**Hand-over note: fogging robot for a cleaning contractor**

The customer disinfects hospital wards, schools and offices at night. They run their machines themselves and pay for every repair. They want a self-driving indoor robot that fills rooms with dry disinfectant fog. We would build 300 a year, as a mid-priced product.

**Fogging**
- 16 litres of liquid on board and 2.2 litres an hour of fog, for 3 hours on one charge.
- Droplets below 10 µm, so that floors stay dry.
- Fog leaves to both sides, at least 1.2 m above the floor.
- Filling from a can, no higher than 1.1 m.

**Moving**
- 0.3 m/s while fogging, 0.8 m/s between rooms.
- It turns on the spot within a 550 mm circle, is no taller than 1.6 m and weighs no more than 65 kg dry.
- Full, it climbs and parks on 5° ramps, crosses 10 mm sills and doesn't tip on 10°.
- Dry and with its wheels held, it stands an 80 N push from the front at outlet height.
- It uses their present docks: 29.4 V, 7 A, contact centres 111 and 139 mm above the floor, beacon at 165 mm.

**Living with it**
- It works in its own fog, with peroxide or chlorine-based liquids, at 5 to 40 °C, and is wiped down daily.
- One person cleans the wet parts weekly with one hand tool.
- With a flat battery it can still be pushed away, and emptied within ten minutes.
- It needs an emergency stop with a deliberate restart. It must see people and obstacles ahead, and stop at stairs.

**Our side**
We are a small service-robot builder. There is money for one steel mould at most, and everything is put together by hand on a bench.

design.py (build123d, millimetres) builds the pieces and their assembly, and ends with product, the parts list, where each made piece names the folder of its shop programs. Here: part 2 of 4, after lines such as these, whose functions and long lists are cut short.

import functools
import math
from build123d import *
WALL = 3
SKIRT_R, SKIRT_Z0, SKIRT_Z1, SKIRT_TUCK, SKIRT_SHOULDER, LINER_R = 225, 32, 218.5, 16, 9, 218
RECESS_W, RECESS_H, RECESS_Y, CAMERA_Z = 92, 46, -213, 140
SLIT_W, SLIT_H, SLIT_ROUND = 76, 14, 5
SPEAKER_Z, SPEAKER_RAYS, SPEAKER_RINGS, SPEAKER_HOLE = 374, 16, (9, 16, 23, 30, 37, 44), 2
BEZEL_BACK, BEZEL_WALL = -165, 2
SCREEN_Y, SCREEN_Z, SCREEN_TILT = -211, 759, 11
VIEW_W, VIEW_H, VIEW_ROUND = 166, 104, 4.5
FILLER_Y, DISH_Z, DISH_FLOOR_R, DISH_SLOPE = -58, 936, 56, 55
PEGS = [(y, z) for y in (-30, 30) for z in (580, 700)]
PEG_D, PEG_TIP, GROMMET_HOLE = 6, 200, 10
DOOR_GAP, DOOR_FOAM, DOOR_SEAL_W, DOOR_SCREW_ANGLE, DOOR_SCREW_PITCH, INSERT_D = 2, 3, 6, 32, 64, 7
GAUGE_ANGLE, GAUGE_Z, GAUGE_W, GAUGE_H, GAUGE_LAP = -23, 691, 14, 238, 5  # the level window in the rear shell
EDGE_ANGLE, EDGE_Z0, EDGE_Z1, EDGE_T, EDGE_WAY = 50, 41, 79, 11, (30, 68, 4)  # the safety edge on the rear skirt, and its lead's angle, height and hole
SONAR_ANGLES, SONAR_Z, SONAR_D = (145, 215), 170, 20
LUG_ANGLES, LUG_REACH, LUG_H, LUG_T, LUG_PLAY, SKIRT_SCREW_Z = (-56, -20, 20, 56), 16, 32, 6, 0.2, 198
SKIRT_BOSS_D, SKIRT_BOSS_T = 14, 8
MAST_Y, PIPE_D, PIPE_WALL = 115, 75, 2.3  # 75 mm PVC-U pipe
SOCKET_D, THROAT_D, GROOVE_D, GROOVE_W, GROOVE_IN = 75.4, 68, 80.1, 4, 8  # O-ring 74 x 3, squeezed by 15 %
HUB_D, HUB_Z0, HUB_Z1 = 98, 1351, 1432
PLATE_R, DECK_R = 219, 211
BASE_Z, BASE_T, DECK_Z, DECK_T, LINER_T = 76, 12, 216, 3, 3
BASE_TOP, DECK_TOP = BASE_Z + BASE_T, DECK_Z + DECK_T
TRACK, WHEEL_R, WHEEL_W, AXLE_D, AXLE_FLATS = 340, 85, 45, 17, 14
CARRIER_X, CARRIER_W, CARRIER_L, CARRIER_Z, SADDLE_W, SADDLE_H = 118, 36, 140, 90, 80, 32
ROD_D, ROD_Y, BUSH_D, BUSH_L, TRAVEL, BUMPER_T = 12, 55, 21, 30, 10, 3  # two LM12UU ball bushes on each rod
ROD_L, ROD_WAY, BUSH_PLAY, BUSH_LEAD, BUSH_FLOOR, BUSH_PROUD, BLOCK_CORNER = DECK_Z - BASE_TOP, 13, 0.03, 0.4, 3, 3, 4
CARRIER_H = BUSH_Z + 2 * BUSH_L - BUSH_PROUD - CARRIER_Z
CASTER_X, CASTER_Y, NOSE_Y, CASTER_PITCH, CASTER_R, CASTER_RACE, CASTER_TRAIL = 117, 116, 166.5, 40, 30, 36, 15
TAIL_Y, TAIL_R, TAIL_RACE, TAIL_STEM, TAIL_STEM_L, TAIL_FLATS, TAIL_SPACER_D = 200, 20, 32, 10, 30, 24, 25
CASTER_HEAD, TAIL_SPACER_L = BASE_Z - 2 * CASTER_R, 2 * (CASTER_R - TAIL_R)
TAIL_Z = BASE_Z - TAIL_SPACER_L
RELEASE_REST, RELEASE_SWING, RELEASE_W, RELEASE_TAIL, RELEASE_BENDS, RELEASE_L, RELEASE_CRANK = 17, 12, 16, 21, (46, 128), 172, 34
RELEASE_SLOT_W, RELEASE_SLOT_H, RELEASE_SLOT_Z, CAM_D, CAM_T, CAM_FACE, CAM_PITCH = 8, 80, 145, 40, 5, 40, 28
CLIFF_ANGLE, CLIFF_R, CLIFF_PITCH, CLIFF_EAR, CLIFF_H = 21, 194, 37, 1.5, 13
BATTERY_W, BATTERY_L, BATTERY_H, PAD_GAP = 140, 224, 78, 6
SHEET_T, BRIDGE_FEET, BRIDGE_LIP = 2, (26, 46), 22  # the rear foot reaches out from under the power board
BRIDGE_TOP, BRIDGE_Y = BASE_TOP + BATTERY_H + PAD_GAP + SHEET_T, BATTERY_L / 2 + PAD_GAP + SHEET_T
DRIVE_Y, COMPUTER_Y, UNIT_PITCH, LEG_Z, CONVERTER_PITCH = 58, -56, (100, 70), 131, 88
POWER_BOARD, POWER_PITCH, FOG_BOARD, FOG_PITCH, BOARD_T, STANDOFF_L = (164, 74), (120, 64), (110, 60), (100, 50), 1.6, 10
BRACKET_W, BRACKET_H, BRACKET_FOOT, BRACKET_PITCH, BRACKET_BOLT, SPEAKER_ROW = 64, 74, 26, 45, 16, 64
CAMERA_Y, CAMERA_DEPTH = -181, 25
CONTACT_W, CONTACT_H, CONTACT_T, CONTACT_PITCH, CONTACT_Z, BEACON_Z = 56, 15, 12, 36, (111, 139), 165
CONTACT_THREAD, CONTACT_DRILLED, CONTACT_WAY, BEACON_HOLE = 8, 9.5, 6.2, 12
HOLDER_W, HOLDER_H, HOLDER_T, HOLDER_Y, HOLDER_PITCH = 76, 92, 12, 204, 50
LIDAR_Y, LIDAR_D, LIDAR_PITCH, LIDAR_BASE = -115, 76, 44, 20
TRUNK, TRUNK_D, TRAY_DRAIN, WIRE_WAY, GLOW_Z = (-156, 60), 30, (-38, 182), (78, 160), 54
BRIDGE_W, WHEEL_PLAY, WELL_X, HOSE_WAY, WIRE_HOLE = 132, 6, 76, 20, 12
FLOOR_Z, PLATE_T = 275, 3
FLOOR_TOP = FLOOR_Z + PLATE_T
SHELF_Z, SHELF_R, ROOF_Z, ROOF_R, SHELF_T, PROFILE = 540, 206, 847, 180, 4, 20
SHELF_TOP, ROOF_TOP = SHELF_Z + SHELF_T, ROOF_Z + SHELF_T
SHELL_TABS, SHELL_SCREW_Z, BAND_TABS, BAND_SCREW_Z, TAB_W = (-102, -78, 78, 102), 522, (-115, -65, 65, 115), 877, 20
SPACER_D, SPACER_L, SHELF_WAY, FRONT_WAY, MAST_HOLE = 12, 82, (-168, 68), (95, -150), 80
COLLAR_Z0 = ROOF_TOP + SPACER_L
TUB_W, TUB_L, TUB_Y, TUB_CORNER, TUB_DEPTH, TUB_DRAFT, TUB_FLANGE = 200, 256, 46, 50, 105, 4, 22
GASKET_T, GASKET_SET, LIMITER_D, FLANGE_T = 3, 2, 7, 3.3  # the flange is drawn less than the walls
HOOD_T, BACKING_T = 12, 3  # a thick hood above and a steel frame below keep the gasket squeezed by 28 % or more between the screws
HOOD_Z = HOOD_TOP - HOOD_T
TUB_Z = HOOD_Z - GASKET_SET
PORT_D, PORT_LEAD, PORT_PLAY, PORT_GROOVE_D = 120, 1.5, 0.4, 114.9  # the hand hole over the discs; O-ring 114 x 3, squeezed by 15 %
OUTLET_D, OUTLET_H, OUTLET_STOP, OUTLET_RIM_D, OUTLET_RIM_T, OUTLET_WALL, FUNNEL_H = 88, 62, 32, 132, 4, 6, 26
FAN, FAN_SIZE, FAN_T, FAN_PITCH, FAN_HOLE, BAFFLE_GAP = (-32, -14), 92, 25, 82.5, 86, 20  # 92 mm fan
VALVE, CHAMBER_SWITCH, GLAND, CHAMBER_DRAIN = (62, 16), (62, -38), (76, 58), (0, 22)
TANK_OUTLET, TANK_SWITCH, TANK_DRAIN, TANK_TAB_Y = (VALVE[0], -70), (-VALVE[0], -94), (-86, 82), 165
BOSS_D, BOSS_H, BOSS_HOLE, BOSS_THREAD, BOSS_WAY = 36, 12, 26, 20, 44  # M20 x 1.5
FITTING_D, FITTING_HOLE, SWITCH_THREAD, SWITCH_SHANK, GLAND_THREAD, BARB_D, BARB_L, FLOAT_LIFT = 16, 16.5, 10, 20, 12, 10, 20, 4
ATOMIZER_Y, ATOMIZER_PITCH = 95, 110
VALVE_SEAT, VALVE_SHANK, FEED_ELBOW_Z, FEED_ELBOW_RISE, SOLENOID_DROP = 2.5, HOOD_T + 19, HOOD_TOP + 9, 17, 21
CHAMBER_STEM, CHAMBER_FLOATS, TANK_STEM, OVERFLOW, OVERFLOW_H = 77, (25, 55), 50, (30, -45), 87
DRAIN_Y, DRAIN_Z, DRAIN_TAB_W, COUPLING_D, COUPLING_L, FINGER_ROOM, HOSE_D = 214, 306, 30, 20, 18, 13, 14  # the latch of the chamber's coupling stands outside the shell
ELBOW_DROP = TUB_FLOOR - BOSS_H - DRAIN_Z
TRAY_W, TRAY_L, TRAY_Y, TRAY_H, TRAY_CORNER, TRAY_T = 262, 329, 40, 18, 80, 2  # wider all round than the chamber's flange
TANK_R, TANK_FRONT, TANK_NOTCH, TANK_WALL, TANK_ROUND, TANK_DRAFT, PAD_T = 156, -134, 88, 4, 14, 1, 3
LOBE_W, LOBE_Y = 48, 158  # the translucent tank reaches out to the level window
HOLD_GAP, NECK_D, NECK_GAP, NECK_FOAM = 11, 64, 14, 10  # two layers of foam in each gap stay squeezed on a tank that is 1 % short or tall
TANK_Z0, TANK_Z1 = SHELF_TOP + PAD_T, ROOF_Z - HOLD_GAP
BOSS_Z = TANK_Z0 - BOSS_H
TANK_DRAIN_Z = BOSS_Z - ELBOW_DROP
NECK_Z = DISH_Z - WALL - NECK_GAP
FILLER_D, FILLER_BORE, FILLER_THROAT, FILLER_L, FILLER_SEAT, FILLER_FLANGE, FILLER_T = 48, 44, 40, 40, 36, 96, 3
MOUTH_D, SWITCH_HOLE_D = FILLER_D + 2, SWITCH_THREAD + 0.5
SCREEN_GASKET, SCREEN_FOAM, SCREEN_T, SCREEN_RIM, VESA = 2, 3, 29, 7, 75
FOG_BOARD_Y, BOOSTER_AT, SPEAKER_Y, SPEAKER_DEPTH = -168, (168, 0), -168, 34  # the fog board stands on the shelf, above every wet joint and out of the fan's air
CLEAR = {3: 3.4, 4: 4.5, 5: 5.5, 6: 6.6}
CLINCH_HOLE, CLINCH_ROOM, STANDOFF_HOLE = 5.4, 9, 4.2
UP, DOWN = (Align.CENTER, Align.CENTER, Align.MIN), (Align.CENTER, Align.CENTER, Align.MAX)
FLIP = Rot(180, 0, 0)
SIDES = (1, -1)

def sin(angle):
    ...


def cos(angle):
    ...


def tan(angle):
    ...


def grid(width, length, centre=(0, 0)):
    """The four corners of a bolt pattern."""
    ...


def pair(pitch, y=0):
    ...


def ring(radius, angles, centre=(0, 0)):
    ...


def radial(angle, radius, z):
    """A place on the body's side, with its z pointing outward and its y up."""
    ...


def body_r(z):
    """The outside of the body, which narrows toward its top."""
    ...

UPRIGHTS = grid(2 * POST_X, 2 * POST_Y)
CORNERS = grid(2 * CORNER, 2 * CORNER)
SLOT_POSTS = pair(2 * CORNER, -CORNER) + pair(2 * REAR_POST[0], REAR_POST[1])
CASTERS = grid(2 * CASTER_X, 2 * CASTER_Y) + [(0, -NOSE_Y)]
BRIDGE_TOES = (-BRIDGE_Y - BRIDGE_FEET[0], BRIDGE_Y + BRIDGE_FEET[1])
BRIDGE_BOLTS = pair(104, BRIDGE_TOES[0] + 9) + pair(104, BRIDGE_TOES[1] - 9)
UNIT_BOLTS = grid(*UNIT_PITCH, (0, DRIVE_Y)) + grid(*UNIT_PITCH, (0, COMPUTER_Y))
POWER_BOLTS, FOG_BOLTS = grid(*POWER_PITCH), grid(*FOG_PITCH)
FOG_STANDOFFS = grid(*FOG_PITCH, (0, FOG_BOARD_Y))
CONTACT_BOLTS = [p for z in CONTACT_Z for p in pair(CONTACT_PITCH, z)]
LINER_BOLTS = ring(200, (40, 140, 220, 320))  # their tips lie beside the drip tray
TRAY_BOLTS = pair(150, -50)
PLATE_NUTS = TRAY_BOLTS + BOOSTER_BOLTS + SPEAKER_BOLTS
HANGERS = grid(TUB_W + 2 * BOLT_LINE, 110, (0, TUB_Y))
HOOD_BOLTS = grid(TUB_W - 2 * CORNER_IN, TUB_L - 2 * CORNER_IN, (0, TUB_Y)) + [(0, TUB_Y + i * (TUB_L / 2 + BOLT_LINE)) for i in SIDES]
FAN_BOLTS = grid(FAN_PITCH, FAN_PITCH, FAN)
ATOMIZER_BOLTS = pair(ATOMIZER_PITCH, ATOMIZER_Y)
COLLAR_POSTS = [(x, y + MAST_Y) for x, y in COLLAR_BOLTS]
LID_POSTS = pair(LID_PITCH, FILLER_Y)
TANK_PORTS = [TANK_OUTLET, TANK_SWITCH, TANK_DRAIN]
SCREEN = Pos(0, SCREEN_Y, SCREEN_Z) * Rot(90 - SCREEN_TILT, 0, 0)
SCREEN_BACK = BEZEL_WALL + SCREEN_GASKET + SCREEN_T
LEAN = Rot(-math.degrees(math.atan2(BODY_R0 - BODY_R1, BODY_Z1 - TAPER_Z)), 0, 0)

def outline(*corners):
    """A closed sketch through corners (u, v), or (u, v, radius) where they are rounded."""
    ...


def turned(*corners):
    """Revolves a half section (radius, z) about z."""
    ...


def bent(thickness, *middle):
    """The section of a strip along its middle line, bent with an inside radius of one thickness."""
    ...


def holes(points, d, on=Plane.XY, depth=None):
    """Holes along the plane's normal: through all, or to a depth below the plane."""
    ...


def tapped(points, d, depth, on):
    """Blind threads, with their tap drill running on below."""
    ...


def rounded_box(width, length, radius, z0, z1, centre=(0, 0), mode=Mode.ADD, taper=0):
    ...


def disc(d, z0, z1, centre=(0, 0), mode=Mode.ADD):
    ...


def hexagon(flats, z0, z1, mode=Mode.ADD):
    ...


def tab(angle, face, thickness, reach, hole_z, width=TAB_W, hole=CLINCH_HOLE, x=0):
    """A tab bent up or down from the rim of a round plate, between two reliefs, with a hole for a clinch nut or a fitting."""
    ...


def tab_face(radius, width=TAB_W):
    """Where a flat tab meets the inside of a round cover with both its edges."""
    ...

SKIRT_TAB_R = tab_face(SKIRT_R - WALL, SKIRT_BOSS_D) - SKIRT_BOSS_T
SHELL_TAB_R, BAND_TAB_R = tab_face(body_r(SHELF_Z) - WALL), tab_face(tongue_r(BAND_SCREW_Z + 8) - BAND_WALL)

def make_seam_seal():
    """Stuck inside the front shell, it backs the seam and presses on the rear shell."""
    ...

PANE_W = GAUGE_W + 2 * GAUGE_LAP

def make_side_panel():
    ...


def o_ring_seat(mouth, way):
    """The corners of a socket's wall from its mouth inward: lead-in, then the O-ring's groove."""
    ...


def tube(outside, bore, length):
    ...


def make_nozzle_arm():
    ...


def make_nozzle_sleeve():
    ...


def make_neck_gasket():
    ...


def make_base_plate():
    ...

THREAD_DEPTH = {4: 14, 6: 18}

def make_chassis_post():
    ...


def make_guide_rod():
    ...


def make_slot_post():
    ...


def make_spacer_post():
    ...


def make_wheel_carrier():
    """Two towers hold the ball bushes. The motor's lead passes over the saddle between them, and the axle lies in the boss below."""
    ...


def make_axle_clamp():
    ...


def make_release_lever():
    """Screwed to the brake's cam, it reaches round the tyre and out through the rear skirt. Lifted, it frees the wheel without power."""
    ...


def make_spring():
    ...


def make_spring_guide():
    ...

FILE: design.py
def make_battery_bridge():
    t, top, y = SHEET_T, BRIDGE_TOP - BASE_TOP - SHEET_T / 2, BRIDGE_Y - SHEET_T / 2
    (front, rear), lip = BRIDGE_TOES, BATTERY_W / 2 + 1 + SHEET_T / 2
    with BuildPart() as bridge:
        extrude(Plane.YZ * bent(t, (front, t / 2), (-y, t / 2), (-y, top), (y, top), (y, t / 2), (rear, t / 2)), BRIDGE_W / 2, both=True)
        extrude(Plane.XZ * bent(t, (-lip, top - BRIDGE_LIP), (-lip, top), (lip, top), (lip, top - BRIDGE_LIP)), 60, both=True)
        holes(UNIT_BOLTS + BRIDGE_BOLTS, CLEAR[4])
        holes(POWER_BOLTS, STANDOFF_HOLE, Plane(radial(180, BRIDGE_Y, LEG_Z - BASE_TOP)), t)
        holes(pair(CONVERTER_PITCH), CLINCH_HOLE, Plane(radial(0, BRIDGE_Y, LEG_Z - BASE_TOP)), t)
    return bridge.part


PAD = (70, 60, 8)


def make_foam_pad():
    with BuildPart() as pad:
        rounded_box(PAD[0], PAD[1], 4, 0, PAD[2])
    return pad.part


def make_sensor_bracket():
    t = SHEET_T
    with BuildPart() as bracket:
        extrude(Plane.YZ * bent(t, (t / 2, BRACKET_H), (t / 2, t / 2), (BRACKET_FOOT, t / 2)), BRACKET_W / 2, both=True)
        holes(pair(BRACKET_PITCH, BRACKET_BOLT), CLEAR[4])
        holes(pair(BRACKET_PITCH, CAMERA_Z - BASE_TOP) + pair(BRACKET_PITCH, SPEAKER_ROW), CLEAR[3], Plane.XZ)
        holes([(0, 40)], 24, Plane.XZ)
    return bracket.part


LUG_R = SKIRT_R - WALL - 0.1


def make_skirt_lug():
    """A fork, glued by its back inside the skirt, that slides onto the rim of the base plate."""
    slot, root = BASE_T / 2 + LUG_PLAY, LUG_R - PLATE_R - 2 * LUG_PLAY
    jaw = [(root, slot), (LUG_REACH - 4, slot), (LUG_REACH, slot + 1.5), (LUG_REACH, slot + 5), (root, LUG_H / 2), (0, LUG_H / 2)]
    with BuildPart() as lug:
        extrude(outline(*jaw, *[(u, -v) for u, v in jaw[::-1]]), LUG_T)
    return lug.part


def make_skirt_boss():
    """Glued inside the skirt, it bridges to the deck's tab under the shoulder."""
    return tube(SKIRT_BOSS_D, CLEAR[4], SKIRT_BOSS_T)


def make_sensor_window():
    with BuildPart() as pane:
        rounded_box(SLIT_W + 10, SLIT_H + 16, 4, 0, 2)
    return pane.part


def make_contact_holder():
    with BuildPart() as holder:
        rounded_box(HOLDER_W, HOLDER_H, 5, 0, HOLDER_T, (0, HOLDER_H / 2))
        holes([(x, z - BASE_TOP) for x, z in CONTACT_BOLTS[::2]], CONTACT_WAY)
        holes([(x, z - BASE_TOP) for x, z in CONTACT_BOLTS[1::2]], CLEAR[4])
        holes([(0, BEACON_Z - BASE_TOP)], SWITCH_HOLE_D)
        tapped(pair(HOLDER_PITCH, HOLDER_T / 2), 4, THREAD_DEPTH[4], Plane.XZ)
    return holder.part


def make_charging_contact():
    with BuildPart() as contact:
        Box(CONTACT_W, CONTACT_H, CONTACT_T, align=UP)
        holes(pair(CONTACT_PITCH), 4, Plane(FLIP), CONTACT_THREAD)  # M4
        holes(pair(CONTACT_PITCH), 3.3, Plane(FLIP), CONTACT_DRILLED)
    return contact.part


def circuit_board(size, bolts):
    with BuildPart() as board:
        rounded_box(*size, 3, 0, BOARD_T)
        holes(bolts, 3.2)
    return board.part


def make_power_board():
    return circuit_board(POWER_BOARD, POWER_BOLTS)


def make_fog_board():
    return circuit_board(FOG_BOARD, FOG_BOLTS)


# Sprayer frame

def make_sprayer_plate():
    with BuildPart() as plate:
        disc(2 * PLATE_R, 0, PLATE_T)
        tab(180, DRAIN_Y, PLATE_T, DRAIN_Z - FLOOR_Z + DRAIN_TAB_W / 2, DRAIN_Z - FLOOR_Z, DRAIN_TAB_W, FITTING_HOLE)
        holes(SLOT_POSTS + UPRIGHTS, CLEAR[6])
        holes(LINER_BOLTS, 3)  # M3
        holes(PLATE_NUTS, CLINCH_HOLE)
        holes([TRUNK], TRUNK_D)
        holes([TRAY_DRAIN], FITTING_HOLE)
    return plate.part


def profile_corners():
    """20 x 20 slotted profile, slot 6."""
    h, mouth, lip, under, core = PROFILE / 2, 3, 1.8, 5.5, 4.5
    half = [(h - 0.6, -h), (h, 0.6 - h), (h, -mouth), (h - lip, -mouth), (h - lip, -under), (h - lip - 1.2, -under), (core, -mouth)]
    side = half + [(u, -v) for u, v in half[:1:-1]]
    return [(u * cos(a) - v * sin(a), u * sin(a) + v * cos(a)) for a in (0, 90, 180, 270) for u, v in side]


def upright(length):
    with BuildPart() as bar:
        extrude(outline(*profile_corners()), length)
        holes([(0, 0)], 5)
        for end in (Plane.XY.offset(length), Plane(FLIP)):
            holes([(0, 0)], 6, end, THREAD_DEPTH[6])  # M6
    return bar.part


def make_lower_upright():
    return upright(SHELF_Z - FLOOR_TOP)


def make_upper_upright():
    return upright(ROOF_Z - SHELF_TOP)


def make_tank_shelf():
    with BuildPart() as shelf:
        disc(2 * SHELF_R, 0, SHELF_T)
        for angle in SHELL_TABS:
            tab(angle, SHELL_TAB_R, SHELF_T, SHELL_SCREW_Z - SHELF_Z - 10, SHELL_SCREW_Z - SHELF_Z)
        tab(180, TANK_TAB_Y, SHELF_T, TANK_DRAIN_Z - SHELF_Z - DRAIN_TAB_W / 2, TANK_DRAIN_Z - SHELF_Z, DRAIN_TAB_W, FITTING_HOLE, TANK_DRAIN[0])
        holes(CORNERS + UPRIGHTS, CLEAR[6])
        holes(HANGERS, CLEAR[4])
        holes([(0, MAST_Y)], MAST_HOLE)
        holes([SHELF_WAY, FRONT_WAY], TRUNK_D)
        holes(TANK_PORTS, BOSS_WAY)
        holes(FOG_STANDOFFS, STANDOFF_HOLE)
    return shelf.part


def make_top_plate():
    t, lowered = SHELF_T, Pos(0, 0, -ROOF_Z) * SCREEN
    foot = (lowered * Pos(0, -VESA / 2 - 12, -SCREEN_BACK - t / 2)).position
    knee = foot.Y + (t / 2 - foot.Z) * tan(SCREEN_TILT)
    with BuildPart() as plate:
        disc(2 * ROOF_R, 0, t)
        split(bisect_by=Plane.XZ.offset(-knee - 2 * t), keep=Keep.BOTTOM)
        extrude(Plane.YZ * bent(t, (knee + 3 * t, t / 2), (knee, t / 2), (foot.Y, foot.Z)), VESA / 2 + 14, both=True)
        back = Plane(lowered).offset(-SCREEN_BACK)
        holes(grid(VESA, VESA), CLEAR[4], back, t)  # VESA 75
        holes([(0, 0)], 40, back, t)
        for angle in BAND_TABS:
            tab(angle, BAND_TAB_R, t, BAND_SCREW_Z - ROOF_Z + 8, BAND_SCREW_Z - ROOF_Z)
        holes(CORNERS, CLEAR[6])
        holes(COLLAR_POSTS + LID_POSTS, CLEAR[4])
        holes([(0, MAST_Y)], MAST_HOLE)
        holes([(0, FILLER_Y)], NECK_D + 8)
    return plate.part


def make_screen_gasket():
    with BuildPart() as gasket:
        rounded_box(VIEW_W + 2 * SCREEN_RIM, VIEW_H + 2 * SCREEN_RIM, 11, 0, SCREEN_FOAM)
        rounded_box(VIEW_W, VIEW_H, 4, 0, SCREEN_FOAM, mode=Mode.SUBTRACT)
    return gasket.part


# Tank and fog chamber

def tank_plan(inset):
    """Round, with a flat behind the screen, a notch for the mast, and beside that a lobe that shows the level."""
    lobe_x = (TANK_NOTCH + LOBE_W) / 2
    with BuildSketch() as plan:
        with Locations(Rot(0, 0, 90)):
            Circle(TANK_R - inset)
        with Locations((lobe_x, LOBE_Y - 50)):
            SlotCenterToCenter(100, LOBE_W - 2 * inset, rotation=90)
        with Locations((0, TANK_FRONT + inset)):
            Rectangle(2 * TANK_R, TANK_R, align=(Align.CENTER, Align.MAX), mode=Mode.SUBTRACT)
        with Locations((0, MAST_Y + 50)):
            SlotCenterToCenter(100, TANK_NOTCH + 2 * inset, rotation=90, mode=Mode.SUBTRACT)
        fillet(plan.vertices().filter_by(lambda v: v.Y < 0 or v.X < 0 and v.Y > MAST_Y + 1), 22 - inset)
        fillet(plan.vertices().sort_by_distance((lobe_x + LOBE_W / 2, MAST_Y, 0))[0], 14 + inset)
    return plan.sketch


TANK_H, NECK_H = TANK_Z1 - TANK_Z0, NECK_Z - TANK_Z0


@functools.cache
def tank_skin(inset):
    with BuildPart() as tank:
        parting = Plane.XY.offset(TANK_H / 2)
        extrude(parting * tank_plan(inset), TANK_H / 2 - inset)
        draft(tank.faces().filter_by(lambda f: abs(f.normal_at().Z) < 0.5), parting, TANK_DRAFT)
        mirror(about=parting)
        ends = tank.faces().sort_by(Axis.Z)
        fillet(ends[0].edges() + ends[-1].edges(), TANK_ROUND - inset)
        with Locations((0, FILLER_Y, TANK_H - inset)):
            Cone(NECK_D / 2 - inset + (NECK_H - TANK_H) * tan(TANK_DRAFT), NECK_D / 2 - inset, NECK_H - TANK_H, align=UP)
        root, rim = tank.edges(Select.LAST).filter_by(GeomType.CIRCLE).sort_by(Axis.Z)
        fillet(root, 4 + inset)
        fillet(rim, 5 - inset)
    return tank.part


def make_tank():
    with BuildPart() as tank:
        add(tank_skin(0))
        add(tank_skin(TANK_WALL), mode=Mode.SUBTRACT)
        holes([(0, FILLER_Y)], MOUTH_D, Plane.XY.offset(NECK_H), 2 * TANK_WALL)
        holes(TANK_PORTS, BOSS_HOLE, Plane.XY.offset(2 * TANK_WALL), 2 * TANK_WALL)
    return tank.part


def weld_boss(wall):
    """Welded under a floor, to take a fitting from outside. Its pilot ends flush with the floor's inside."""
    r, pilot, bore = BOSS_D / 2, BOSS_HOLE / 2 - 0.1, BOSS_THREAD / 2
    with BuildPart() as boss:
        turned((bore, -BOSS_H), (r - 0.5, -BOSS_H), (r, 0.5 - BOSS_H), (r, 0), (pilot, 0), (pilot, wall - 0.5), (pilot - 0.5, wall), (bore, wall))
    return boss.part


def make_tank_boss():
    return weld_boss(TANK_WALL)


def make_drain_boss():
    return weld_boss(WALL)


def make_tank_pad():
    with BuildPart() as pad:
        extrude(tank_plan(2), PAD_T)
        holes(TANK_PORTS, BOSS_WAY)
        holes(HANGERS[1::2], 10)
        holes(HANGERS[::2], 14)
    return pad.part


def flange_plan():
    with BuildSketch() as plan:
        with Locations((0, TUB_Y)):
            RectangleRounded(TUB_W + 2 * TUB_FLANGE, TUB_L + 2 * TUB_FLANGE, TUB_CORNER + TUB_FLANGE)
    return plan.sketch


def trim_flange():
    extrude(flange_plan(), 200, both=True, mode=Mode.INTERSECT)
    holes(HANGERS + HOOD_BOLTS, CLEAR[4])


@functools.cache
def tub_form(skin, margin=50):
    """The plug and its table, with a skin of that thickness on them; z = 0 is the top of the flange."""
    with BuildPart() as form:
        rounded_box(TUB_W + 2 * margin, TUB_L + 2 * margin, 5, -skin * FLANGE_T / WALL, 10 - skin, (0, TUB_Y))
        rounded_box(TUB_W + 2 * skin, TUB_L + 2 * skin, TUB_CORNER + skin, 0, WALL - TUB_DEPTH - skin, (0, TUB_Y), taper=TUB_DRAFT)
        fillet(form.faces().sort_by(Axis.Z)[0].edges(), 12 + skin)
        fillet(form.faces().filter_by(Plane.XY).sort_by(Axis.Z)[1].inner_wires()[0].edges(), 6 - skin)
    return form.part


def make_fog_chamber():
    with BuildPart() as tub:
        add(tub_form(WALL))
        add(tub_form(0, 60), mode=Mode.SUBTRACT)
        trim_flange()
        holes([CHAMBER_DRAIN], BOSS_HOLE)
        holes([OVERFLOW], FITTING_HOLE)
        holes(ATOMIZER_BOLTS, CLEAR[4])
    return tub.part


def flange_ring(thickness):
    extrude(flange_plan(), thickness)
    rounded_box(TUB_W + 12, TUB_L + 12, TUB_CORNER + 6, 0, thickness, (0, TUB_Y), Mode.SUBTRACT)


def make_hood_gasket():
    with BuildPart() as gasket:
        flange_ring(GASKET_T)
        holes(HANGERS + HOOD_BOLTS, LIMITER_D + 0.5)
    return gasket.part


def make_backing_frame():
    """Lies under the chamber's flange, and takes the hood's screws."""
    with BuildPart() as frame:
        flange_ring(BACKING_T)
        holes(HANGERS, CLEAR[4])
        holes(HOOD_BOLTS, 4)  # M4
    return frame.part


HOOD_HOLES = [(FAN, FAN_HOLE), (VALVE, FITTING_HOLE), (CHAMBER_SWITCH, SWITCH_HOLE_D)]


def make_mist_hood():
    with BuildPart() as hood:
        extrude(flange_plan(), HOOD_T)
        holes([(0, MAST_Y)], PORT_D)
        chamfer(hood.edges(Select.LAST).filter_by(GeomType.CIRCLE).sort_by(Axis.Z)[-1], PORT_LEAD)
        for at, d in HOOD_HOLES:
            holes([at], d)
        holes([GLAND], GLAND_THREAD)  # M12 x 1.5
        holes(HANGERS + HOOD_BOLTS + FAN_BOLTS, CLEAR[4])
    return hood.part

def make_hood_outlet():
    """A funnel that gathers the mist and plugs the hand hole. The mast keeps it in; with the mast raised it pulls out by its neck."""
    plug, root, throat, neck, rim = (PORT_D - PORT_PLAY) / 2, PORT_GROOVE_D / 2, THROAT_D / 2, OUTLET_D / 2, OUTLET_RIM_D / 2
    low, high = -(HOOD_T + GROOVE_W) / 2, -(HOOD_T - GROOVE_W) / 2
    with BuildPart() as outlet:
        turned((plug - OUTLET_WALL, -HOOD_T), (plug - 1, -HOOD_T), (plug, 1 - HOOD_T), (plug, low), (root, low), (root, high), (plug, high), (plug, 0),
               (rim, 0), (rim, OUTLET_RIM_T), (plug, OUTLET_RIM_T), (neck, FUNNEL_H), (neck, OUTLET_H - 1), (neck - 1, OUTLET_H),
               *o_ring_seat(OUTLET_H, -1), (SOCKET_D / 2, OUTLET_STOP), (throat, OUTLET_STOP), (throat, FUNNEL_H), (plug - OUTLET_WALL, 0))
    return outlet.part


def make_fan_baffle():
    with BuildPart() as baffle:
        rounded_box(FAN_SIZE + 4, FAN_SIZE + 4, 8, 0, SHEET_T)
        holes(grid(FAN_PITCH, FAN_PITCH), CLEAR[4])
    return baffle.part


@functools.cache
def tray_form(inset):
    with BuildPart() as form:
        rounded_box(TRAY_W - 2 * inset, TRAY_L - 2 * inset, TRAY_CORNER - inset, TRAY_H + 6, inset, (0, TRAY_Y), taper=8)
        fillet(form.faces().sort_by(Axis.Z)[0].edges(), 6 - inset)
    return form.part


def make_drip_tray():
    with BuildPart() as tray:
        add(tray_form(0))
        add(tray_form(TRAY_T), mode=Mode.SUBTRACT)
        split(bisect_by=Plane.XY.offset(TRAY_H), keep=Keep.BOTTOM)
        holes(TRAY_BOLTS, CLEAR[4])
        holes([TRAY_DRAIN], FITTING_HOLE)
    return tray.part


# Hub motor, bought: z runs outward along the axle from the middle of the tyre

AXLE_IN, AXLE_OUT, STATOR_R, STACK, POLES, MAGNET_R, RIM_R = -68, 39, 57.5, 18, 27, 64.5, 71
MOTOR_BEARINGS, AXLE_BORE, BRAKE_R = (-19, 8), 7, 40


def stator_teeth(width, r0, r1, height, mode=Mode.ADD):
    with PolarLocations((r0 + r1) / 2, POLES):
        Box(r1 - r0, width, height, mode=mode)


def make_motor_stator():
    with BuildPart() as stator:
        turned((0, AXLE_IN), (AXLE_D / 2 - 0.5, AXLE_IN), (AXLE_D / 2, AXLE_IN + 0.5), (AXLE_D / 2, -9), (11, -9), (11, -3), (34, -3), (34, -STACK / 2), (40, -STACK / 2),
               (40, STACK / 2), (34, STACK / 2), (34, 3), (11, 3), (11, 8), (AXLE_D / 2, 8), (AXLE_D / 2, AXLE_OUT), (0, AXLE_OUT))
        stator_teeth(5, 39, STATOR_R - 2, STACK)
        stator_teeth(10.5, STATOR_R - 3, STATOR_R - 0.4, STACK)
        holes([(0, 0)], AXLE_BORE, Plane.XY.offset(-4), -AXLE_IN)
        with Locations(*[(0, i * (AXLE_FLATS / 2 + 2), AXLE_IN) for i in SIDES]):
            Box(AXLE_D, 4, CARRIER_X + CARRIER_W / 2 - TRACK / 2 - AXLE_IN, align=UP, mode=Mode.SUBTRACT)
    return stator.part


def make_motor_winding():
    with BuildPart() as winding:
        stator_teeth(9, 41, STATOR_R - 3.5, STACK + 6)
        turned((40.5, -STACK / 2 - 3), (43, -STACK / 2 - 3), (43, -STACK / 2), (40.5, -STACK / 2))
        stator_teeth(5, 39, STATOR_R, STACK, Mode.SUBTRACT)
    return winding.part


def make_motor_encoder():
    with BuildPart() as board:
        turned((24, -STACK / 2 - 1.6), (39, -STACK / 2 - 1.6), (39, -STACK / 2), (24, -STACK / 2))
        with Locations(*[(*at, -STACK / 2 - 1.6) for at in ring(31, (-40, 0, 40, 180))]):
            Box(5, 5, 1.5, align=DOWN)
    return board.part


def make_motor_magnets():
    with BuildPart() as magnets:
        turned((STATOR_R + 3.5, -10), (MAGNET_R, -10), (MAGNET_R, 10), (STATOR_R + 3.5, 10))
        with PolarLocations(STATOR_R + 2.2, 30):
            Box(3.4, 11.5, 20)
    return magnets.part


def make_motor_rotor():
    w = WHEEL_W / 2
    with BuildPart() as rotor:
        turned((10, w), (RIM_R, w), (RIM_R, 3.5 - w), (MAGNET_R, 3.5 - w), (MAGNET_R, w - 4), (22, w - 3), (22, 8), (17.5, 8), (17.5, 18), (15, 18), (15, 19.5), (10, 19.5))
    return rotor.part


def make_motor_brake():
    """Keyed to the axle. Its coil holds the armature off the lining; without current, springs press it on."""
    with BuildPart() as brake:
        turned((AXLE_D / 2, 28), (14, 28), (14, 24.7), (BRAKE_R, 24.7), (BRAKE_R, 27.5), (BRAKE_R - 2, 27.5), (BRAKE_R - 2, 28), (BRAKE_R, 28), (BRAKE_R, AXLE_OUT), (AXLE_D / 2, AXLE_OUT))
        disc(CAM_D + 0.1, CAM_FACE - CAM_T, CAM_FACE, mode=Mode.SUBTRACT)
    return brake.part


def make_brake_cam():
    """The hand release: turned, it draws the armature off the lining and drops into a detent. Its ramps and its switch are not drawn"""
    with BuildPart() as cam:
        disc(CAM_D, CAM_FACE - CAM_T, CAM_FACE)
        holes([(0, 0)], AXLE_D + 0.1)
        holes(pair(CAM_PITCH), 3)  # M3
    return cam.part


def make_brake_lining():
    with BuildPart() as lining:
        turned((26, WHEEL_W / 2), (BRAKE_R, WHEEL_W / 2), (BRAKE_R, 24.5), (26, 24.5))
    return lining.part


def make_brake_cover():
    with BuildPart() as cover:
        turned((BRAKE_R + 1.5, WHEEL_W / 2), (BRAKE_R + 4, WHEEL_W / 2), (BRAKE_R + 4, 34, 2), (BRAKE_R + 0.4, 34), (BRAKE_R + 0.4, 30), (BRAKE_R + 1.5, 30))
    return cover.part


def make_motor_cover():
    w = WHEEL_W / 2
    with BuildPart() as cover:
        turned((14, -w - 3), (22, -w - 3), (24, -w), (RIM_R, -w), (RIM_R, 3.5 - w), (22, 3.5 - w), (22, -9.5), (17.5, -9.5), (17.5, -19), (14, -19))
        for at in ring(67.5, range(0, 360, 60)):
            disc(6, -w - 1.5, -w, at)
    return cover.part


def make_motor_seal():
    with BuildPart() as seal:
        turned((AXLE_D / 2 + 0.05, -24), (11, -25), (14, -25), (14, -20), (12.5, -20), (12.5, -23), (AXLE_D / 2 + 0.05, -22))
    return seal.part


def make_bearing_inner_ring():
    return tube(22.8, AXLE_D, 10)


def make_bearing_outer_ring():
    return tube(35, 23, 10)


def make_tyre():
    w = WHEEL_W / 2
    with BuildPart() as tyre:
        turned((RIM_R, -w), (WHEEL_R, -w, 8), (WHEEL_R, w, 8), (RIM_R, w))
        for z in (-8, 8):
            with Locations((0, 0, z)):
                Torus(WHEEL_R, 1.5, mode=Mode.SUBTRACT)
    return tyre.part


# Other bought units

def caster_axle(radius):
    return Pos(0, CASTER_TRAIL, -CASTER_HEAD - radius) * Rot(0, 90, 0)


def swivel_race(d):
    disc(d, -8, -2.5)
    disc(10, -13.1, -8)
    disc(18, -14.5, -13.1)


def swivel_fork(radius, race):
    axle, root = -CASTER_HEAD - radius, math.sqrt(race ** 2 / 4 - 13.5 ** 2)
    leg = outline((-root, -12), (root, -12), (CASTER_TRAIL + 9, axle + 3), (CASTER_TRAIL + 4, axle - 8), (CASTER_TRAIL - 7, axle - 6))
    with BuildPart() as fork:
        disc(race, -13, -8)
        holes([(0, 0)], 10.1)
        for x in (-13, 10.5):
            extrude(Plane.YZ.offset(x) * leg, 2.5, dir=(1, 0, 0))
        with Locations(caster_axle(radius)):
            Cylinder(3, 28)
    return fork.part


def swivel_wheel(radius):
    rim = radius - 8.5
    with BuildPart() as wheel:
        turned((3.05, -10.3), (8, -10.3), (8, -6), (rim, -6), (rim, -10), (radius, -10, 4), (radius, 10, 4), (rim, 10), (rim, 6), (8, 6), (8, 10.3), (3.05, 10.3))
    return wheel.part


def make_caster_plate():
    with BuildPart() as plate:
        rounded_box(54, 54, 6, -2.5, 0)
        swivel_race(CASTER_RACE)
        holes(grid(CASTER_PITCH, CASTER_PITCH), CLEAR[5])
    return plate.part


def make_caster_fork():
    return swivel_fork(CASTER_R, CASTER_RACE)


def make_caster_wheel():
    return swivel_wheel(CASTER_R)


def make_tail_caster_stem():
    with BuildPart() as stem:
        disc(TAIL_STEM, 0, TAIL_STEM_L)
        chamfer(stem.edges().filter_by(GeomType.CIRCLE).sort_by(Axis.Z)[-1], 1)
        hexagon(TAIL_FLATS, -2.5, 0)
        swivel_race(TAIL_RACE)
    return stem.part


def make_tail_caster_fork():
    return swivel_fork(TAIL_R, TAIL_RACE)


def make_tail_caster_wheel():
    return swivel_wheel(TAIL_R)


def make_tail_spacer():
    return tube(TAIL_SPACER_D, TAIL_STEM + 0.5, TAIL_SPACER_L)


def make_guide_bush():
    """Its rows of balls are drawn as a plain bore"""
    return tube(BUSH_D - BUSH_PLAY, ROD_D + 0.04, BUSH_L)


def make_bumper():
    return tube(20, ROD_D - 0.5, BUMPER_T)


def sockets(*places):
    """Keyed sockets, each with its z pointing out of the case."""
    with Locations(*places):
        Box(14, 11, 4, align=UP)
        with Locations((0, 0, 1)):
            Box(11, 8, 3, align=UP, mode=Mode.SUBTRACT)


def fins(width, length, top, count):
    with Locations((0, 0, top)):
        with GridLocations(1, length / count, 1, count):
            Box(width, length / count / 2, 5, align=DOWN, mode=Mode.SUBTRACT)


def side(angle, half, along, z):
    """A place on the side of a case."""
    return radial(angle, half, z) * Pos(along, 0, 0)


BATTERY_PORTS = {"power": side(90, BATTERY_W / 2, 88, 50), "data": side(-90, BATTERY_W / 2, 88, 50)}


def make_battery():
    with BuildPart() as battery:
        rounded_box(BATTERY_W, BATTERY_L, 6, 0, BATTERY_H)
        fillet(battery.faces().sort_by(Axis.Z)[-1].edges(), 3)
        sockets(*BATTERY_PORTS.values())
    return battery.part


UNIT_W, UNIT_L, UNIT_H, LOW_PORT, HIGH_PORT, CLIFF_PORT = 130, 98, 32, 14, 25, 12
DRIVE_PORTS = {"left motor": side(90, UNIT_W / 2, -38, LOW_PORT), "right motor": side(-90, UNIT_W / 2, 38, LOW_PORT),
               "power": side(180, UNIT_L / 2, 30, LOW_PORT + 4), "enable": side(180, UNIT_L / 2, 46, LOW_PORT + 4), "bus": side(90, UNIT_W / 2, -18, HIGH_PORT),
               "reverse limit": side(-90, UNIT_W / 2, -30, HIGH_PORT)}
COMPUTER_PORTS = {**{name: side(0, UNIT_L / 2, x, LOW_PORT) for name, x in (("battery", -52), ("camera", -30), ("lidar", 0), ("power", 24), ("front glow", 50))},
                  **{name: side(90, UNIT_W / 2, y, HIGH_PORT) for name, y in (("bus", 36), ("left sonar", 12), ("beacon", -12), ("rear glow", -36))},
                  **{name: side(-90, UNIT_W / 2, y, HIGH_PORT) for name, y in (("fog", -38), ("screen", -22), ("speaker", -6), ("power board", 14), ("right sonar", 36))},
                  **{f"cliff {k}": side(angle, UNIT_W / 2, y, CLIFF_PORT) for k, (angle, y) in enumerate(((90, 24), (90, -36), (-90, -30), (-90, 36)), 1)}}


def electronics_case(ports, ribs):
    with BuildPart() as case:
        rounded_box(UNIT_W, UNIT_L, 4, 0, UNIT_H)
        fins(UNIT_W - 16, UNIT_L - 12, UNIT_H, ribs)
        sockets(*ports.values())
        holes(grid(*UNIT_PITCH), 4, Plane(FLIP), 8)
    return case.part


def make_motor_drive():
    return electronics_case(DRIVE_PORTS, 8)


def make_computer():
    return electronics_case(COMPUTER_PORTS, 12)


CONVERTER_PORTS = {"in": Pos(-20, 0, 26), "out": Pos(20, 0, 26)}


def make_converter():
    with BuildPart() as converter:
        rounded_box(74, 70, 5, 0, 26)
        rounded_box(CONVERTER_PITCH + 14, 20, 5, 0, 3)
        with Locations((0, -24), (0, 24)):
            fins(74, 18, 26, 3)
        sockets(*CONVERTER_PORTS.values())
        holes(pair(CONVERTER_PITCH), CLEAR[4])
    return converter.part


def make_lidar_base():
    with BuildPart() as base:
        disc(LIDAR_D, 0, LIDAR_BASE)
        disc(20, LIDAR_BASE, LIDAR_BASE + 10)
        holes(grid(LIDAR_PITCH, LIDAR_PITCH), 3, Plane(FLIP), 6)
    return base.part


def make_lidar_head():
    with BuildPart() as head:
        turned((10.05, 0.5), (36, 0.5), (35, 21, 5), (0, 21), (0, 10), (10.05, 10))
        holes(pair(26, 11), 11, Plane.XZ.offset(40), 12)
    return head.part


def make_depth_camera():
    with BuildPart() as camera:
        rounded_box(90, 25, 12, 0, CAMERA_DEPTH)
        holes([(-28, 0), (0, 0), (28, 0)], 9, Plane.XY.offset(CAMERA_DEPTH), 1)
        holes(pair(BRACKET_PITCH), 3, Plane(FLIP), 6)
    return camera.part


def make_sonar():
    r = SONAR_D / 2 + 0.15
    with BuildPart() as sonar:
        turned((0, 2), (12, 2, 1), (12, 0), (r, 0), (r, -4), (r + 0.4, -4), (r, -8), (8, -10), (8, -22), (0, -22))
    return sonar.part


def make_cliff_sensor():
    """Screwed under the base plate, it measures the distance to the floor."""
    with BuildPart() as sensor:
        rounded_box(CLIFF_PITCH + 7.5, 7.5, 3.5, 0, CLIFF_EAR)
        rounded_box(29.5, 13, 1, 0, CLIFF_H)
        holes(pair(19), 7, Plane.XY.offset(CLIFF_H), 1)
        holes(pair(CLIFF_PITCH), CLEAR[3])
    return sensor.part


def make_safety_edge():
    """Stuck round the rear skirt, it hangs down to the height of a shoe."""
    r, tip = SKIRT_R + 0.05, SKIRT_R + EDGE_T
    section = Plane.XZ * outline((r, EDGE_Z0), (tip, EDGE_Z0, 5), (tip, EDGE_Z1 - 15, 10), (r + 4, EDGE_Z1), (r, EDGE_Z1))
    with BuildPart() as edge:
        revolve(section.rotate(Axis.Z, -90 - EDGE_ANGLE), Axis.Z, 2 * EDGE_ANGLE)
    return edge.part


def make_beacon_receiver():
    with BuildPart() as receiver:
        turned((0, -2), (7, -2), (7, 0), (5, 0), (5, HOLDER_T + 8, 2), (0, HOLDER_T + 8))
    return receiver.part


def make_ring_terminal():
    with BuildPart() as terminal:
        disc(8, 0, 0.8)
        with Locations((0, 7, 0)):
            Box(5, 12, 0.8, align=UP)
        holes([(0, 0)], 4.3)
    return terminal.part


def make_glow_strip():
    r = SKIRT_R - WALL - 0.1
    with BuildPart() as strip:
        revolve((Plane.XZ * outline((r - 4, 0), (r, 0), (r, 10), (r - 4, 10))).rotate(Axis.Z, -145), Axis.Z, 110)
    return strip.part


SCREEN_SOCKET = Pos(-62, -10, -SCREEN_T) * FLIP


def make_touch_screen():
    with BuildPart() as screen:
        rounded_box(VIEW_W + 2 * SCREEN_RIM, VIEW_H + 2 * SCREEN_RIM, 11, -8, 0)
        rounded_box(150, 96, 8, -SCREEN_T, -8)
        holes(grid(VESA, VESA), 4, Plane(Pos(0, 0, -SCREEN_T) * FLIP), 8)  # VESA 75
        sockets(SCREEN_SOCKET)
    return screen.part


SPEAKER_BACK = pair(BRACKET_PITCH, FLOOR_TOP + SPEAKER_ROW - SPEAKER_Z)


def make_speaker():
    with BuildPart() as speaker:
        turned((0, 0), (46, 0), (46, SPEAKER_DEPTH), (40, SPEAKER_DEPTH), (12, SPEAKER_DEPTH - 12), (0, SPEAKER_DEPTH - 8))
        holes(SPEAKER_BACK, 3, Plane.XY.offset(6), 6)
    return speaker.part


def make_stop_button():
    with BuildPart() as button:
        turned((0, -42), (10.5, -42), (10.5, -14), (11, -14), (11, 0), (15, 0), (15, 9), (9, 9), (9, 13), (20, 13), (20, 24, 8), (0, 26))
    return button.part


def make_power_switch():
    with BuildPart() as switch:
        turned((0, -32), (8.5, -32), (8.5, -14), (9.5, -14), (9.5, 0), (11, 0), (10, 2), (7, 2), (7, 3), (0, 3))
    return switch.part


def make_atomizer():
    with BuildPart() as block:
        rounded_box(152, 89, 10, 0, 31)
        fillet(block.faces().sort_by(Axis.Z)[-1].edges(), 3)
        heads = [(x, y) for x in (-46, 0, 46) for y in (-19, 21)]
        holes(heads, 26, Plane.XY.offset(31), 1)
        holes(heads, 18, Plane.XY.offset(31), 4)
        disc(9, 31, 39, (66, -32))
        holes(pair(ATOMIZER_PITCH), 4, Plane(FLIP), 8)
    return block.part


def make_fan_frame():
    with BuildPart() as frame:
        rounded_box(FAN_SIZE, FAN_SIZE, 6, 0, FAN_T)
        holes([(0, 0)], 88)
        with PolarLocations(0, 2, 20, 180):
            Box(89, 4, 3, align=UP)
        disc(38, 0, 3)
        disc(30, 3, 21)
        holes(grid(FAN_PITCH, FAN_PITCH), CLEAR[4])
    return frame.part


def make_fan_rotor():
    with BuildPart() as rotor:
        with Locations((0, 0, 13.5)):
            with PolarLocations(28, 7):
                Box(28, 20, 1.2, rotation=(45, 0, 0))
        turned((0, 4), (19, 4), (19, 23, 3), (0, 23))
        disc(30.1, 0, 21, mode=Mode.SUBTRACT)
    return rotor.part


FITTING_L, FITTING_BORE, ELBOW_ARM = 16, 7, 14


def barbed(z):
    """The corners of a 10 mm hose barb that runs down from z."""
    r = BARB_D / 2
    return [(r, z), (r, z - 8), (r + 0.4, z - 8), (r, z - 14), (r + 0.4, z - 14), (r - 0.6, z - BARB_L), (FITTING_BORE / 2, z - BARB_L)]


def bulkhead(flange_d, flange_t):
    turned((FITTING_BORE / 2, flange_t), (flange_d / 2, flange_t), (flange_d / 2, 0), (FITTING_D / 2, 0), (FITTING_D / 2, -FITTING_L), *barbed(-FITTING_L))


def make_bulkhead_barb():
    with BuildPart() as fitting:
        bulkhead(24, 3)
    return fitting.part


def make_valve_body():
    seat = VALVE_SEAT / 2
    with BuildPart() as valve:
        turned((FITTING_BORE / 2, -VALVE_SHANK), (FITTING_D / 2, -VALVE_SHANK), (FITTING_D / 2, 0), (20, 0), (20, 63), (4, 63), (4, 60), (17, 60), (17, 6),
               (3, 6), (seat + 0.3, 8), (seat, 8), (seat, 3), (FITTING_BORE / 2, 3))
        with Locations((0, 0, 20)):
            with PolarLocations(0, 2, 0, 180):
                Box(50, 12, 20, mode=Mode.SUBTRACT)
    return valve.part


def make_valve_float():
    with BuildPart() as bob:
        turned((0, 8 + FLOAT_LIFT), (5, 8 + FLOAT_LIFT), (5, 24), (16.8, 26), (16.8, 60, 2), (0, 60))
    return bob.part


def side_barb(place):
    """A hose barb that stands out along the place's -z, bored through to it."""
    section = Plane.XZ * outline((FITTING_BORE / 2, 0), (7, 0), (7, -ELBOW_ARM), *barbed(-ELBOW_ARM))
    revolve(place * section, Axis(place))
    with Locations(place):
        Cylinder(FITTING_BORE / 2, ELBOW_ARM, align=DOWN, mode=Mode.SUBTRACT)


def make_feed_elbow():
    with BuildPart() as elbow:
        hexagon(22, 0, 10)
        disc(20, 10, FEED_ELBOW_RISE + 8)
        side_barb(Pos(0, 0, FEED_ELBOW_RISE) * Rot(0, -90, 0))
        disc(FITTING_BORE + 1, 0, FEED_ELBOW_RISE + 5, mode=Mode.SUBTRACT)
        disc(FITTING_D, 0, HOOD_Z + VALVE_SHANK - FEED_ELBOW_Z, mode=Mode.SUBTRACT)
    return elbow.part


def make_solenoid_valve():
    """Shut by its spring unless the fog board holds it open. Its plunger is not drawn"""
    with BuildPart() as valve:
        disc(BOSS_THREAD, 0, BOSS_H)
        hexagon(27, -8, 0)
        rounded_box(24, 24, 3, -32, -8)
        rounded_box(28, 34, 4, -33, -9, (0, -29))
        side_barb(Pos(0, 0, -SOLENOID_DROP) * Rot(0, -90, 0))
        disc(FITTING_BORE + 1, -SOLENOID_DROP - 5, BOSS_H, mode=Mode.SUBTRACT)
    return valve.part


def make_drain_coupling():
    """Shut by its poppet until a drain hose is plugged in. A thumb latch at its mouth lets the hose go."""
    with BuildPart() as coupling:
        bulkhead(COUPLING_D, COUPLING_L)
        rounded_box(5, 10, 1, COUPLING_L - 7, COUPLING_L - 1, (-COUPLING_D / 2, 0))
        disc(12, 2, COUPLING_L, mode=Mode.SUBTRACT)
        disc(FITTING_BORE + 1, -4, 2)
    return coupling.part


def make_overflow_pipe():
    with BuildPart() as standpipe:
        bulkhead(24, 3)
        turned((FITTING_BORE / 2, 3), (6, 3), (6, OVERFLOW_H), (FITTING_BORE / 2, OVERFLOW_H))
    return standpipe.part


def make_duckbill():
    """Lets overflow out into the tray, and keeps the mist in. Its slit is not drawn"""
    with BuildPart() as bill:
        disc(HOSE_D, -33, 0)
        extrude(Plane.XZ * outline((-8, 0), (-8, -21), (-1, -33), (1, -33), (8, -21), (8, 0)), HOSE_D, both=True, mode=Mode.INTERSECT)
        disc(BARB_D - 0.4, -BARB_L, 0, mode=Mode.SUBTRACT)
    return bill.part


def make_drain_elbow():
    with BuildPart() as elbow:
        disc(BOSS_THREAD, -BOSS_H, 0)
        hexagon(27, 0, 8)
        disc(16, 8, ELBOW_DROP + 8)
        side_barb(Pos(0, 0, ELBOW_DROP) * Rot(-90, 0, 0))
        disc(FITTING_BORE + 1, -BOSS_H, ELBOW_DROP + 5, mode=Mode.SUBTRACT)
    return elbow.part


def float_stem(length, stem_d, float_d, levels):
    """A reed switch's stem with a float at each level, and a stop at its end."""
    disc(stem_d, 0, length)
    disc(stem_d + 4, length - 2, length)
    for z in levels:
        turned((0, z - 10), (float_d / 2, z - 10, 3), (float_d / 2, z + 10, 3), (0, z + 10))


def make_chamber_switch():
    with BuildPart() as switch:
        disc(SWITCH_THREAD, -SWITCH_SHANK, 0)
        hexagon(17, 0, 4)
        float_stem(CHAMBER_STEM, 8, 24, CHAMBER_FLOATS)
    return switch.part


def make_tank_switch():
    """Its float passes through the thread, so it is fitted and changed from outside."""
    with BuildPart() as switch:
        hexagon(27, -8, 0)
        disc(BOSS_THREAD, 0, BOSS_H)
        float_stem(TANK_STEM, 6, 17, [TANK_STEM - 16])
    return switch.part


FEED_ENDS = [Vector(x + ELBOW_ARM + 1, y, z) for (x, y), z in ((VALVE, FEED_ELBOW_Z + FEED_ELBOW_RISE), (TANK_OUTLET, BOSS_Z - SOLENOID_DROP))]
FEED_SPAN = (FEED_ENDS[1] - FEED_ENDS[0]).length
DRAIN_Y0, DRAIN_Y1 = CHAMBER_DRAIN[1] + ELBOW_ARM + 1, DRAIN_Y - FITTING_L - 1
TANK_HOSE_Y0, TANK_HOSE_Y1 = TANK_DRAIN[1] + ELBOW_ARM + 1, TANK_TAB_Y - FITTING_L - 1
SPILL_Z0, SPILL_Z1 = BASE_Z - 12, FLOOR_TOP + TRAY_T - FITTING_L - 1


def make_feed_hose():
    """A half turn from barb to barb, which takes up where the tank stands."""
    with BuildPart() as hose:
        with BuildLine(Plane.XZ):
            Line((0, 0), (0, BARB_L))
            TangentArc((0, BARB_L), (FEED_SPAN, BARB_L), tangent=(0, 1))
            Line((FEED_SPAN, BARB_L), (FEED_SPAN, 0))
        with BuildSketch():
            Circle(HOSE_D / 2)
            Circle(BARB_D / 2, mode=Mode.SUBTRACT)
        sweep()
    return hose.part


def make_drain_hose():
    return tube(HOSE_D, BARB_D, DRAIN_Y1 - DRAIN_Y0)


def make_tank_hose():
    return tube(HOSE_D, BARB_D, TANK_HOSE_Y1 - TANK_HOSE_Y0)


def make_tray_hose():
    return tube(HOSE_D, BARB_D, SPILL_Z1 - SPILL_Z0)


def make_hose_clip():
    return tube(15.4, 13.8, 6)


def grommet(bore, groove, flange, bead, panel):
    """A push-in grommet: the flange lies on the panel, and a tapered bead springs out behind it."""
    with BuildPart() as rubber:
        turned((bore / 2, 1.5), (flange / 2, 1.5), (flange / 2, 0), (groove / 2, 0), (groove / 2, -panel), (bead / 2, -panel), (bead / 2, -panel - 0.5), (groove / 2, -panel - 1.5),
               (bore / 2, -panel - 1.5))
    return rubber.part


def make_peg_grommet():
    return grommet(PEG_D - 0.2, GROMMET_HOLE, GROMMET_HOLE + 2, GROMMET_HOLE + 1.4, WALL + 0.6)


def make_wire_grommet():
    return grommet(6, WIRE_HOLE, WIRE_HOLE + 3, WIRE_HOLE + 1, BASE_T)


def make_base_grommet():
    return grommet(HOSE_D + 0.2, HOSE_WAY, HOSE_WAY + 3, HOSE_WAY + 1, BASE_T)


def make_deck_grommet():
    return grommet(HOSE_D + 0.2, HOSE_WAY, HOSE_WAY + 3, HOSE_WAY + 1, DECK_T)


def make_cable_grommet():
    return grommet(TRUNK_D - 4, TRUNK_D, TRUNK_D + 4, TRUNK_D + 2, PLATE_T)


def make_shelf_grommet():
    return grommet(TRUNK_D - 4, TRUNK_D, TRUNK_D + 4, TRUNK_D + 2, SHELF_T)


# Standard parts

HEADS = {("ISO7380", 3): (5.7, 1.65, 2), ("ISO7380", 4): (7.6, 2.2, 2.5), ("ISO7380", 5): (9.5, 2.75, 3), ("ISO7380", 6): (10.5, 3.3, 4),
         ("ISO4762", 4): (7, 4, 3), ("ISO4762", 6): (10, 6, 5)}


@functools.cache
def make_screw(d, length, standard="ISO7380"):
    across, high, key = HEADS[standard, d]
    r = across / 2
    head = [(r, 0.15 * high), (0.85 * r, 0.55 * high), (0.45 * across / 2 + 0.3, high)] if standard == "ISO7380" else [(r, 0.9 * high), (0.9 * r, high)]
    with BuildPart() as screw:
        turned((0, -length), (0.4 * d, -length), (d / 2, 0.1 * d - length), (d / 2, 0), (r, 0), *head, (0, high))
        hexagon(key, 0.45 * high, high, Mode.SUBTRACT)
    return screw.part


def make_nut(d, flats, high):
    with BuildPart() as nut:
        hexagon(flats, 0, high)
        holes([(0, 0)], d)
    return nut.part


def make_lock_nut():
    with BuildPart() as nut:
        hexagon(7, 0, 3.2)
        turned((0, 3.2), (3.3, 3.2), (2.8, 5), (0, 5))
        holes([(0, 0)], 4)
    return nut.part


def make_clinch_nut():
    with BuildPart() as nut:
        turned((2, -0.9), (CLINCH_HOLE / 2, -0.9), (CLINCH_HOLE / 2, 0), (3.95, 0), (3.95, 2), (2, 2))
    return nut.part


def make_door_insert():
    """Pressed in from inside the shell. The door stops on its end, with the seal squeezed by a third."""
    length = DOOR_GAP + WALL + 0.2
    with BuildPart() as insert:
        turned((2, -0.05), (INSERT_D / 2, -0.05), (INSERT_D / 2, -length), (5.5, -length), (5.5, -length - 1.5), (2, -length - 1.5))
    return insert.part


def make_thumb_screw():
    with BuildPart() as screw:
        turned((0, -10), (1.6, -10), (2, -9.6), (2, 0), (4, 0), (4, 6), (8, 6), (8, 9.5, 0.5), (0, 9.5))
    return screw.part


def make_o_ring(bore, cord):
    with BuildPart() as o_ring:
        Torus((bore + cord) / 2, cord / 2)
    return o_ring.part


def make_cable_gland():
    with BuildPart() as gland:
        turned((0, -8), (6, -8), (6, 5.5), (8.3, 5.5), (8.3, 17), (6, 22), (0, 22))
        hexagon(15, 0, 3.5)
        holes([(0, 0)], 6)
    return gland.part


# Where things stand

def at(points, z, turn=Location()):
    return [Pos(*p, z) * turn for p in points]


def on(place, points, z=0, turn=Location()):
    return [place * Pos(*p, z) * turn for p in points]


REAR = Rot(0, 0, 180)
HALVES = (Location(), REAR)
WHEELS = [half * Pos(TRACK / 2, 0, WHEEL_R) * Rot(0, 0, 90) * Rot(90, 0, 0) for half in HALVES]
CARRIERS = [half * Pos(CARRIER_X, 0, 0) for half in HALVES]
CARRIER_TOP = CARRIER_Z + CARRIER_H
TAIL = Pos(0, TAIL_Y, TAIL_Z)
POWER_BOARD_PLACE = radial(180, BRIDGE_Y - SHEET_T + STANDOFF_L, LEG_Z)
FOG_BOARD_PLACE = Pos(0, FOG_BOARD_Y, SHELF_Z + STANDOFF_L) * REAR
DRIVE, COMPUTER = Pos(0, DRIVE_Y, BRIDGE_TOP), Pos(0, COMPUTER_Y, BRIDGE_TOP)
STEP_DOWN, BOOSTER = radial(0, BRIDGE_Y, LEG_Z), Pos(*BOOSTER_AT, FLOOR_TOP) * Rot(0, 0, 90)
CAMERA, SPEAKER, HOLDER = radial(0, -CAMERA_Y, CAMERA_Z), radial(0, -SPEAKER_Y, SPEAKER_Z), radial(180, HOLDER_Y, 0)
GLASS = SCREEN * Pos(0, 0, -BEZEL_WALL - SCREEN_GASKET)
RELEASES = [place * Rot(0, 0, angle) for place, angle in zip(WHEELS, (RELEASE_REST, 180 - RELEASE_REST))]
GAUGE = Rot(0, 0, 180 + GAUGE_ANGLE) * Pos(0, -tab_face(body_r(GAUGE_Z) - WALL, PANE_W), GAUGE_Z) * LEAN * Rot(90, 0, 0) * Pos(0, 0, -SHEET_T)
COLLAR, TANK_TAP = Pos(0, MAST_Y, COLLAR_Z0), Pos(TANK_DRAIN[0], 0, 0) * radial(180, TANK_TAB_Y, TANK_DRAIN_Z)
BACKING_Z = TUB_Z - FLANGE_T - BACKING_T
FEED = Plane(FEED_ENDS[0], x_dir=FEED_ENDS[1] - FEED_ENDS[0], z_dir=(1, 0, 0)).location
PAD_SET, NECK_SET = (2 * PAD[2] - HOLD_GAP) / 2, (2 * NECK_FOAM - NECK_GAP) / 3  # the foam's squeeze, shared among its faces
BAFFLE_Z = HOOD_Z - BAFFLE_GAP - SHEET_T
HUB = Pos(0, MAST_Y, HUB_Z0)
GROOVE_MID = GROOVE_IN + GROOVE_W / 2
CAP_Z = DISH_Z + FILLER_T
ALONG_Y = Rot(-90, 0, 0)
TABS = [(SHELL_TABS, SHELL_TAB_R - SHELF_T, SHELL_SCREW_Z), (BAND_TABS, BAND_TAB_R - SHELF_T, BAND_SCREW_Z), (SHELL_TABS, SKIRT_TAB_R - DECK_T, SKIRT_SCREW_Z)]
PEG_SEATS = [half * Plane.YZ.offset(math.sqrt(body_r(z) ** 2 - y ** 2) + 0.3).location * Pos(y, z) for half in HALVES for y, z in PEGS]


def outside(z, d):
    """Where a flange of that diameter bears on the outside of the rear shell."""
    return radial(180, body_r(z - d / 2), z)


def inside(radius, z, d):
    """Where a nut of that size bears on the inside of the rear shell."""
    return radial(180, math.sqrt((radius - WALL) ** 2 - d ** 2 / 4), z) * FLIP


if __name__ == "__main__":
    casters = at(CASTERS, BASE_Z)
    caster_plate, caster_fork, caster_wheel = make_caster_plate(), make_caster_fork(), make_caster_wheel()

    stator, winding, encoder, magnets = make_motor_stator(), make_motor_winding(), make_motor_encoder(), make_motor_magnets()
    rotor, cover, seal, tyre = make_motor_rotor(), make_motor_cover(), make_motor_seal(), make_tyre()
    inner_ring, outer_ring, brake, lining, brake_cover = make_bearing_inner_ring(), make_bearing_outer_ring(), make_motor_brake(), make_brake_lining(), make_brake_cover()
    carrier, clamp, rod, bush, bumper = make_wheel_carrier(), make_axle_clamp(), make_guide_rod(), make_guide_bush(), make_bumper()
    spring, spring_guide, chassis_post, slot_post, spacer = make_spring(), make_spring_guide(), make_chassis_post(), make_slot_post(), make_spacer_post()
    pad, bracket, lug, contact, terminal = make_foam_pad(), make_sensor_bracket(), make_skirt_lug(), make_charging_contact(), make_ring_terminal()
    converter, sonar, glow, clinch, standoff = make_converter(), make_sonar(), make_glow_strip(), make_clinch_nut(), tube(STANDOFF_HOLE, 3, STANDOFF_L)
    lower_upright, upper_upright, cable_grommet, peg_grommet = make_lower_upright(), make_upper_upright(), make_cable_grommet(), make_peg_grommet()
    tank_boss, neck_gasket, shelf_grommet = make_tank_boss(), make_neck_gasket(), make_shelf_grommet()
    clip, limiter, contact_sleeve = make_hose_clip(), tube(LIMITER_D, 4.3, GASKET_SET), tube(CONTACT_WAY - 0.2, 4.3, HOLDER_T)
    fitting_nut, switch_nut, m4_nut = make_nut(FITTING_D, 22, 6), make_nut(SWITCH_THREAD, 14, 5), make_lock_nut()
    baffle_spacer, sealing_washer, cover_washer, pipe_seal = tube(8, 4.3, BAFFLE_GAP), tube(10, 4, 1), tube(9, 4, 1), make_o_ring(74, 3)
    wire_grommet, panel, sleeve, arm = make_wire_grommet(), make_side_panel(), make_nozzle_sleeve(), make_nozzle_arm()
    brake_cam, release_lever, cliff_sensor, skirt_boss, seam_seal = make_brake_cam(), make_release_lever(), make_cliff_sensor(), make_skirt_boss(), make_seam_seal()
    drain_elbow, coupling, hood_washer, door_insert, thumb_screw = make_drain_elbow(), make_drain_coupling(), tube(9, 4.3, 0.8), make_door_insert(), make_thumb_screw()

    assembly = Compound(children=[
        Pos(0, 0, BASE_Z) * make_base_plate(),  # Base plate-1
        *[p * caster_plate for p in casters],  # Caster plate
        *[p * caster_fork for p in casters],  # Caster fork
        *[p * caster_axle(CASTER_R) * caster_wheel for p in casters],  # Caster wheel
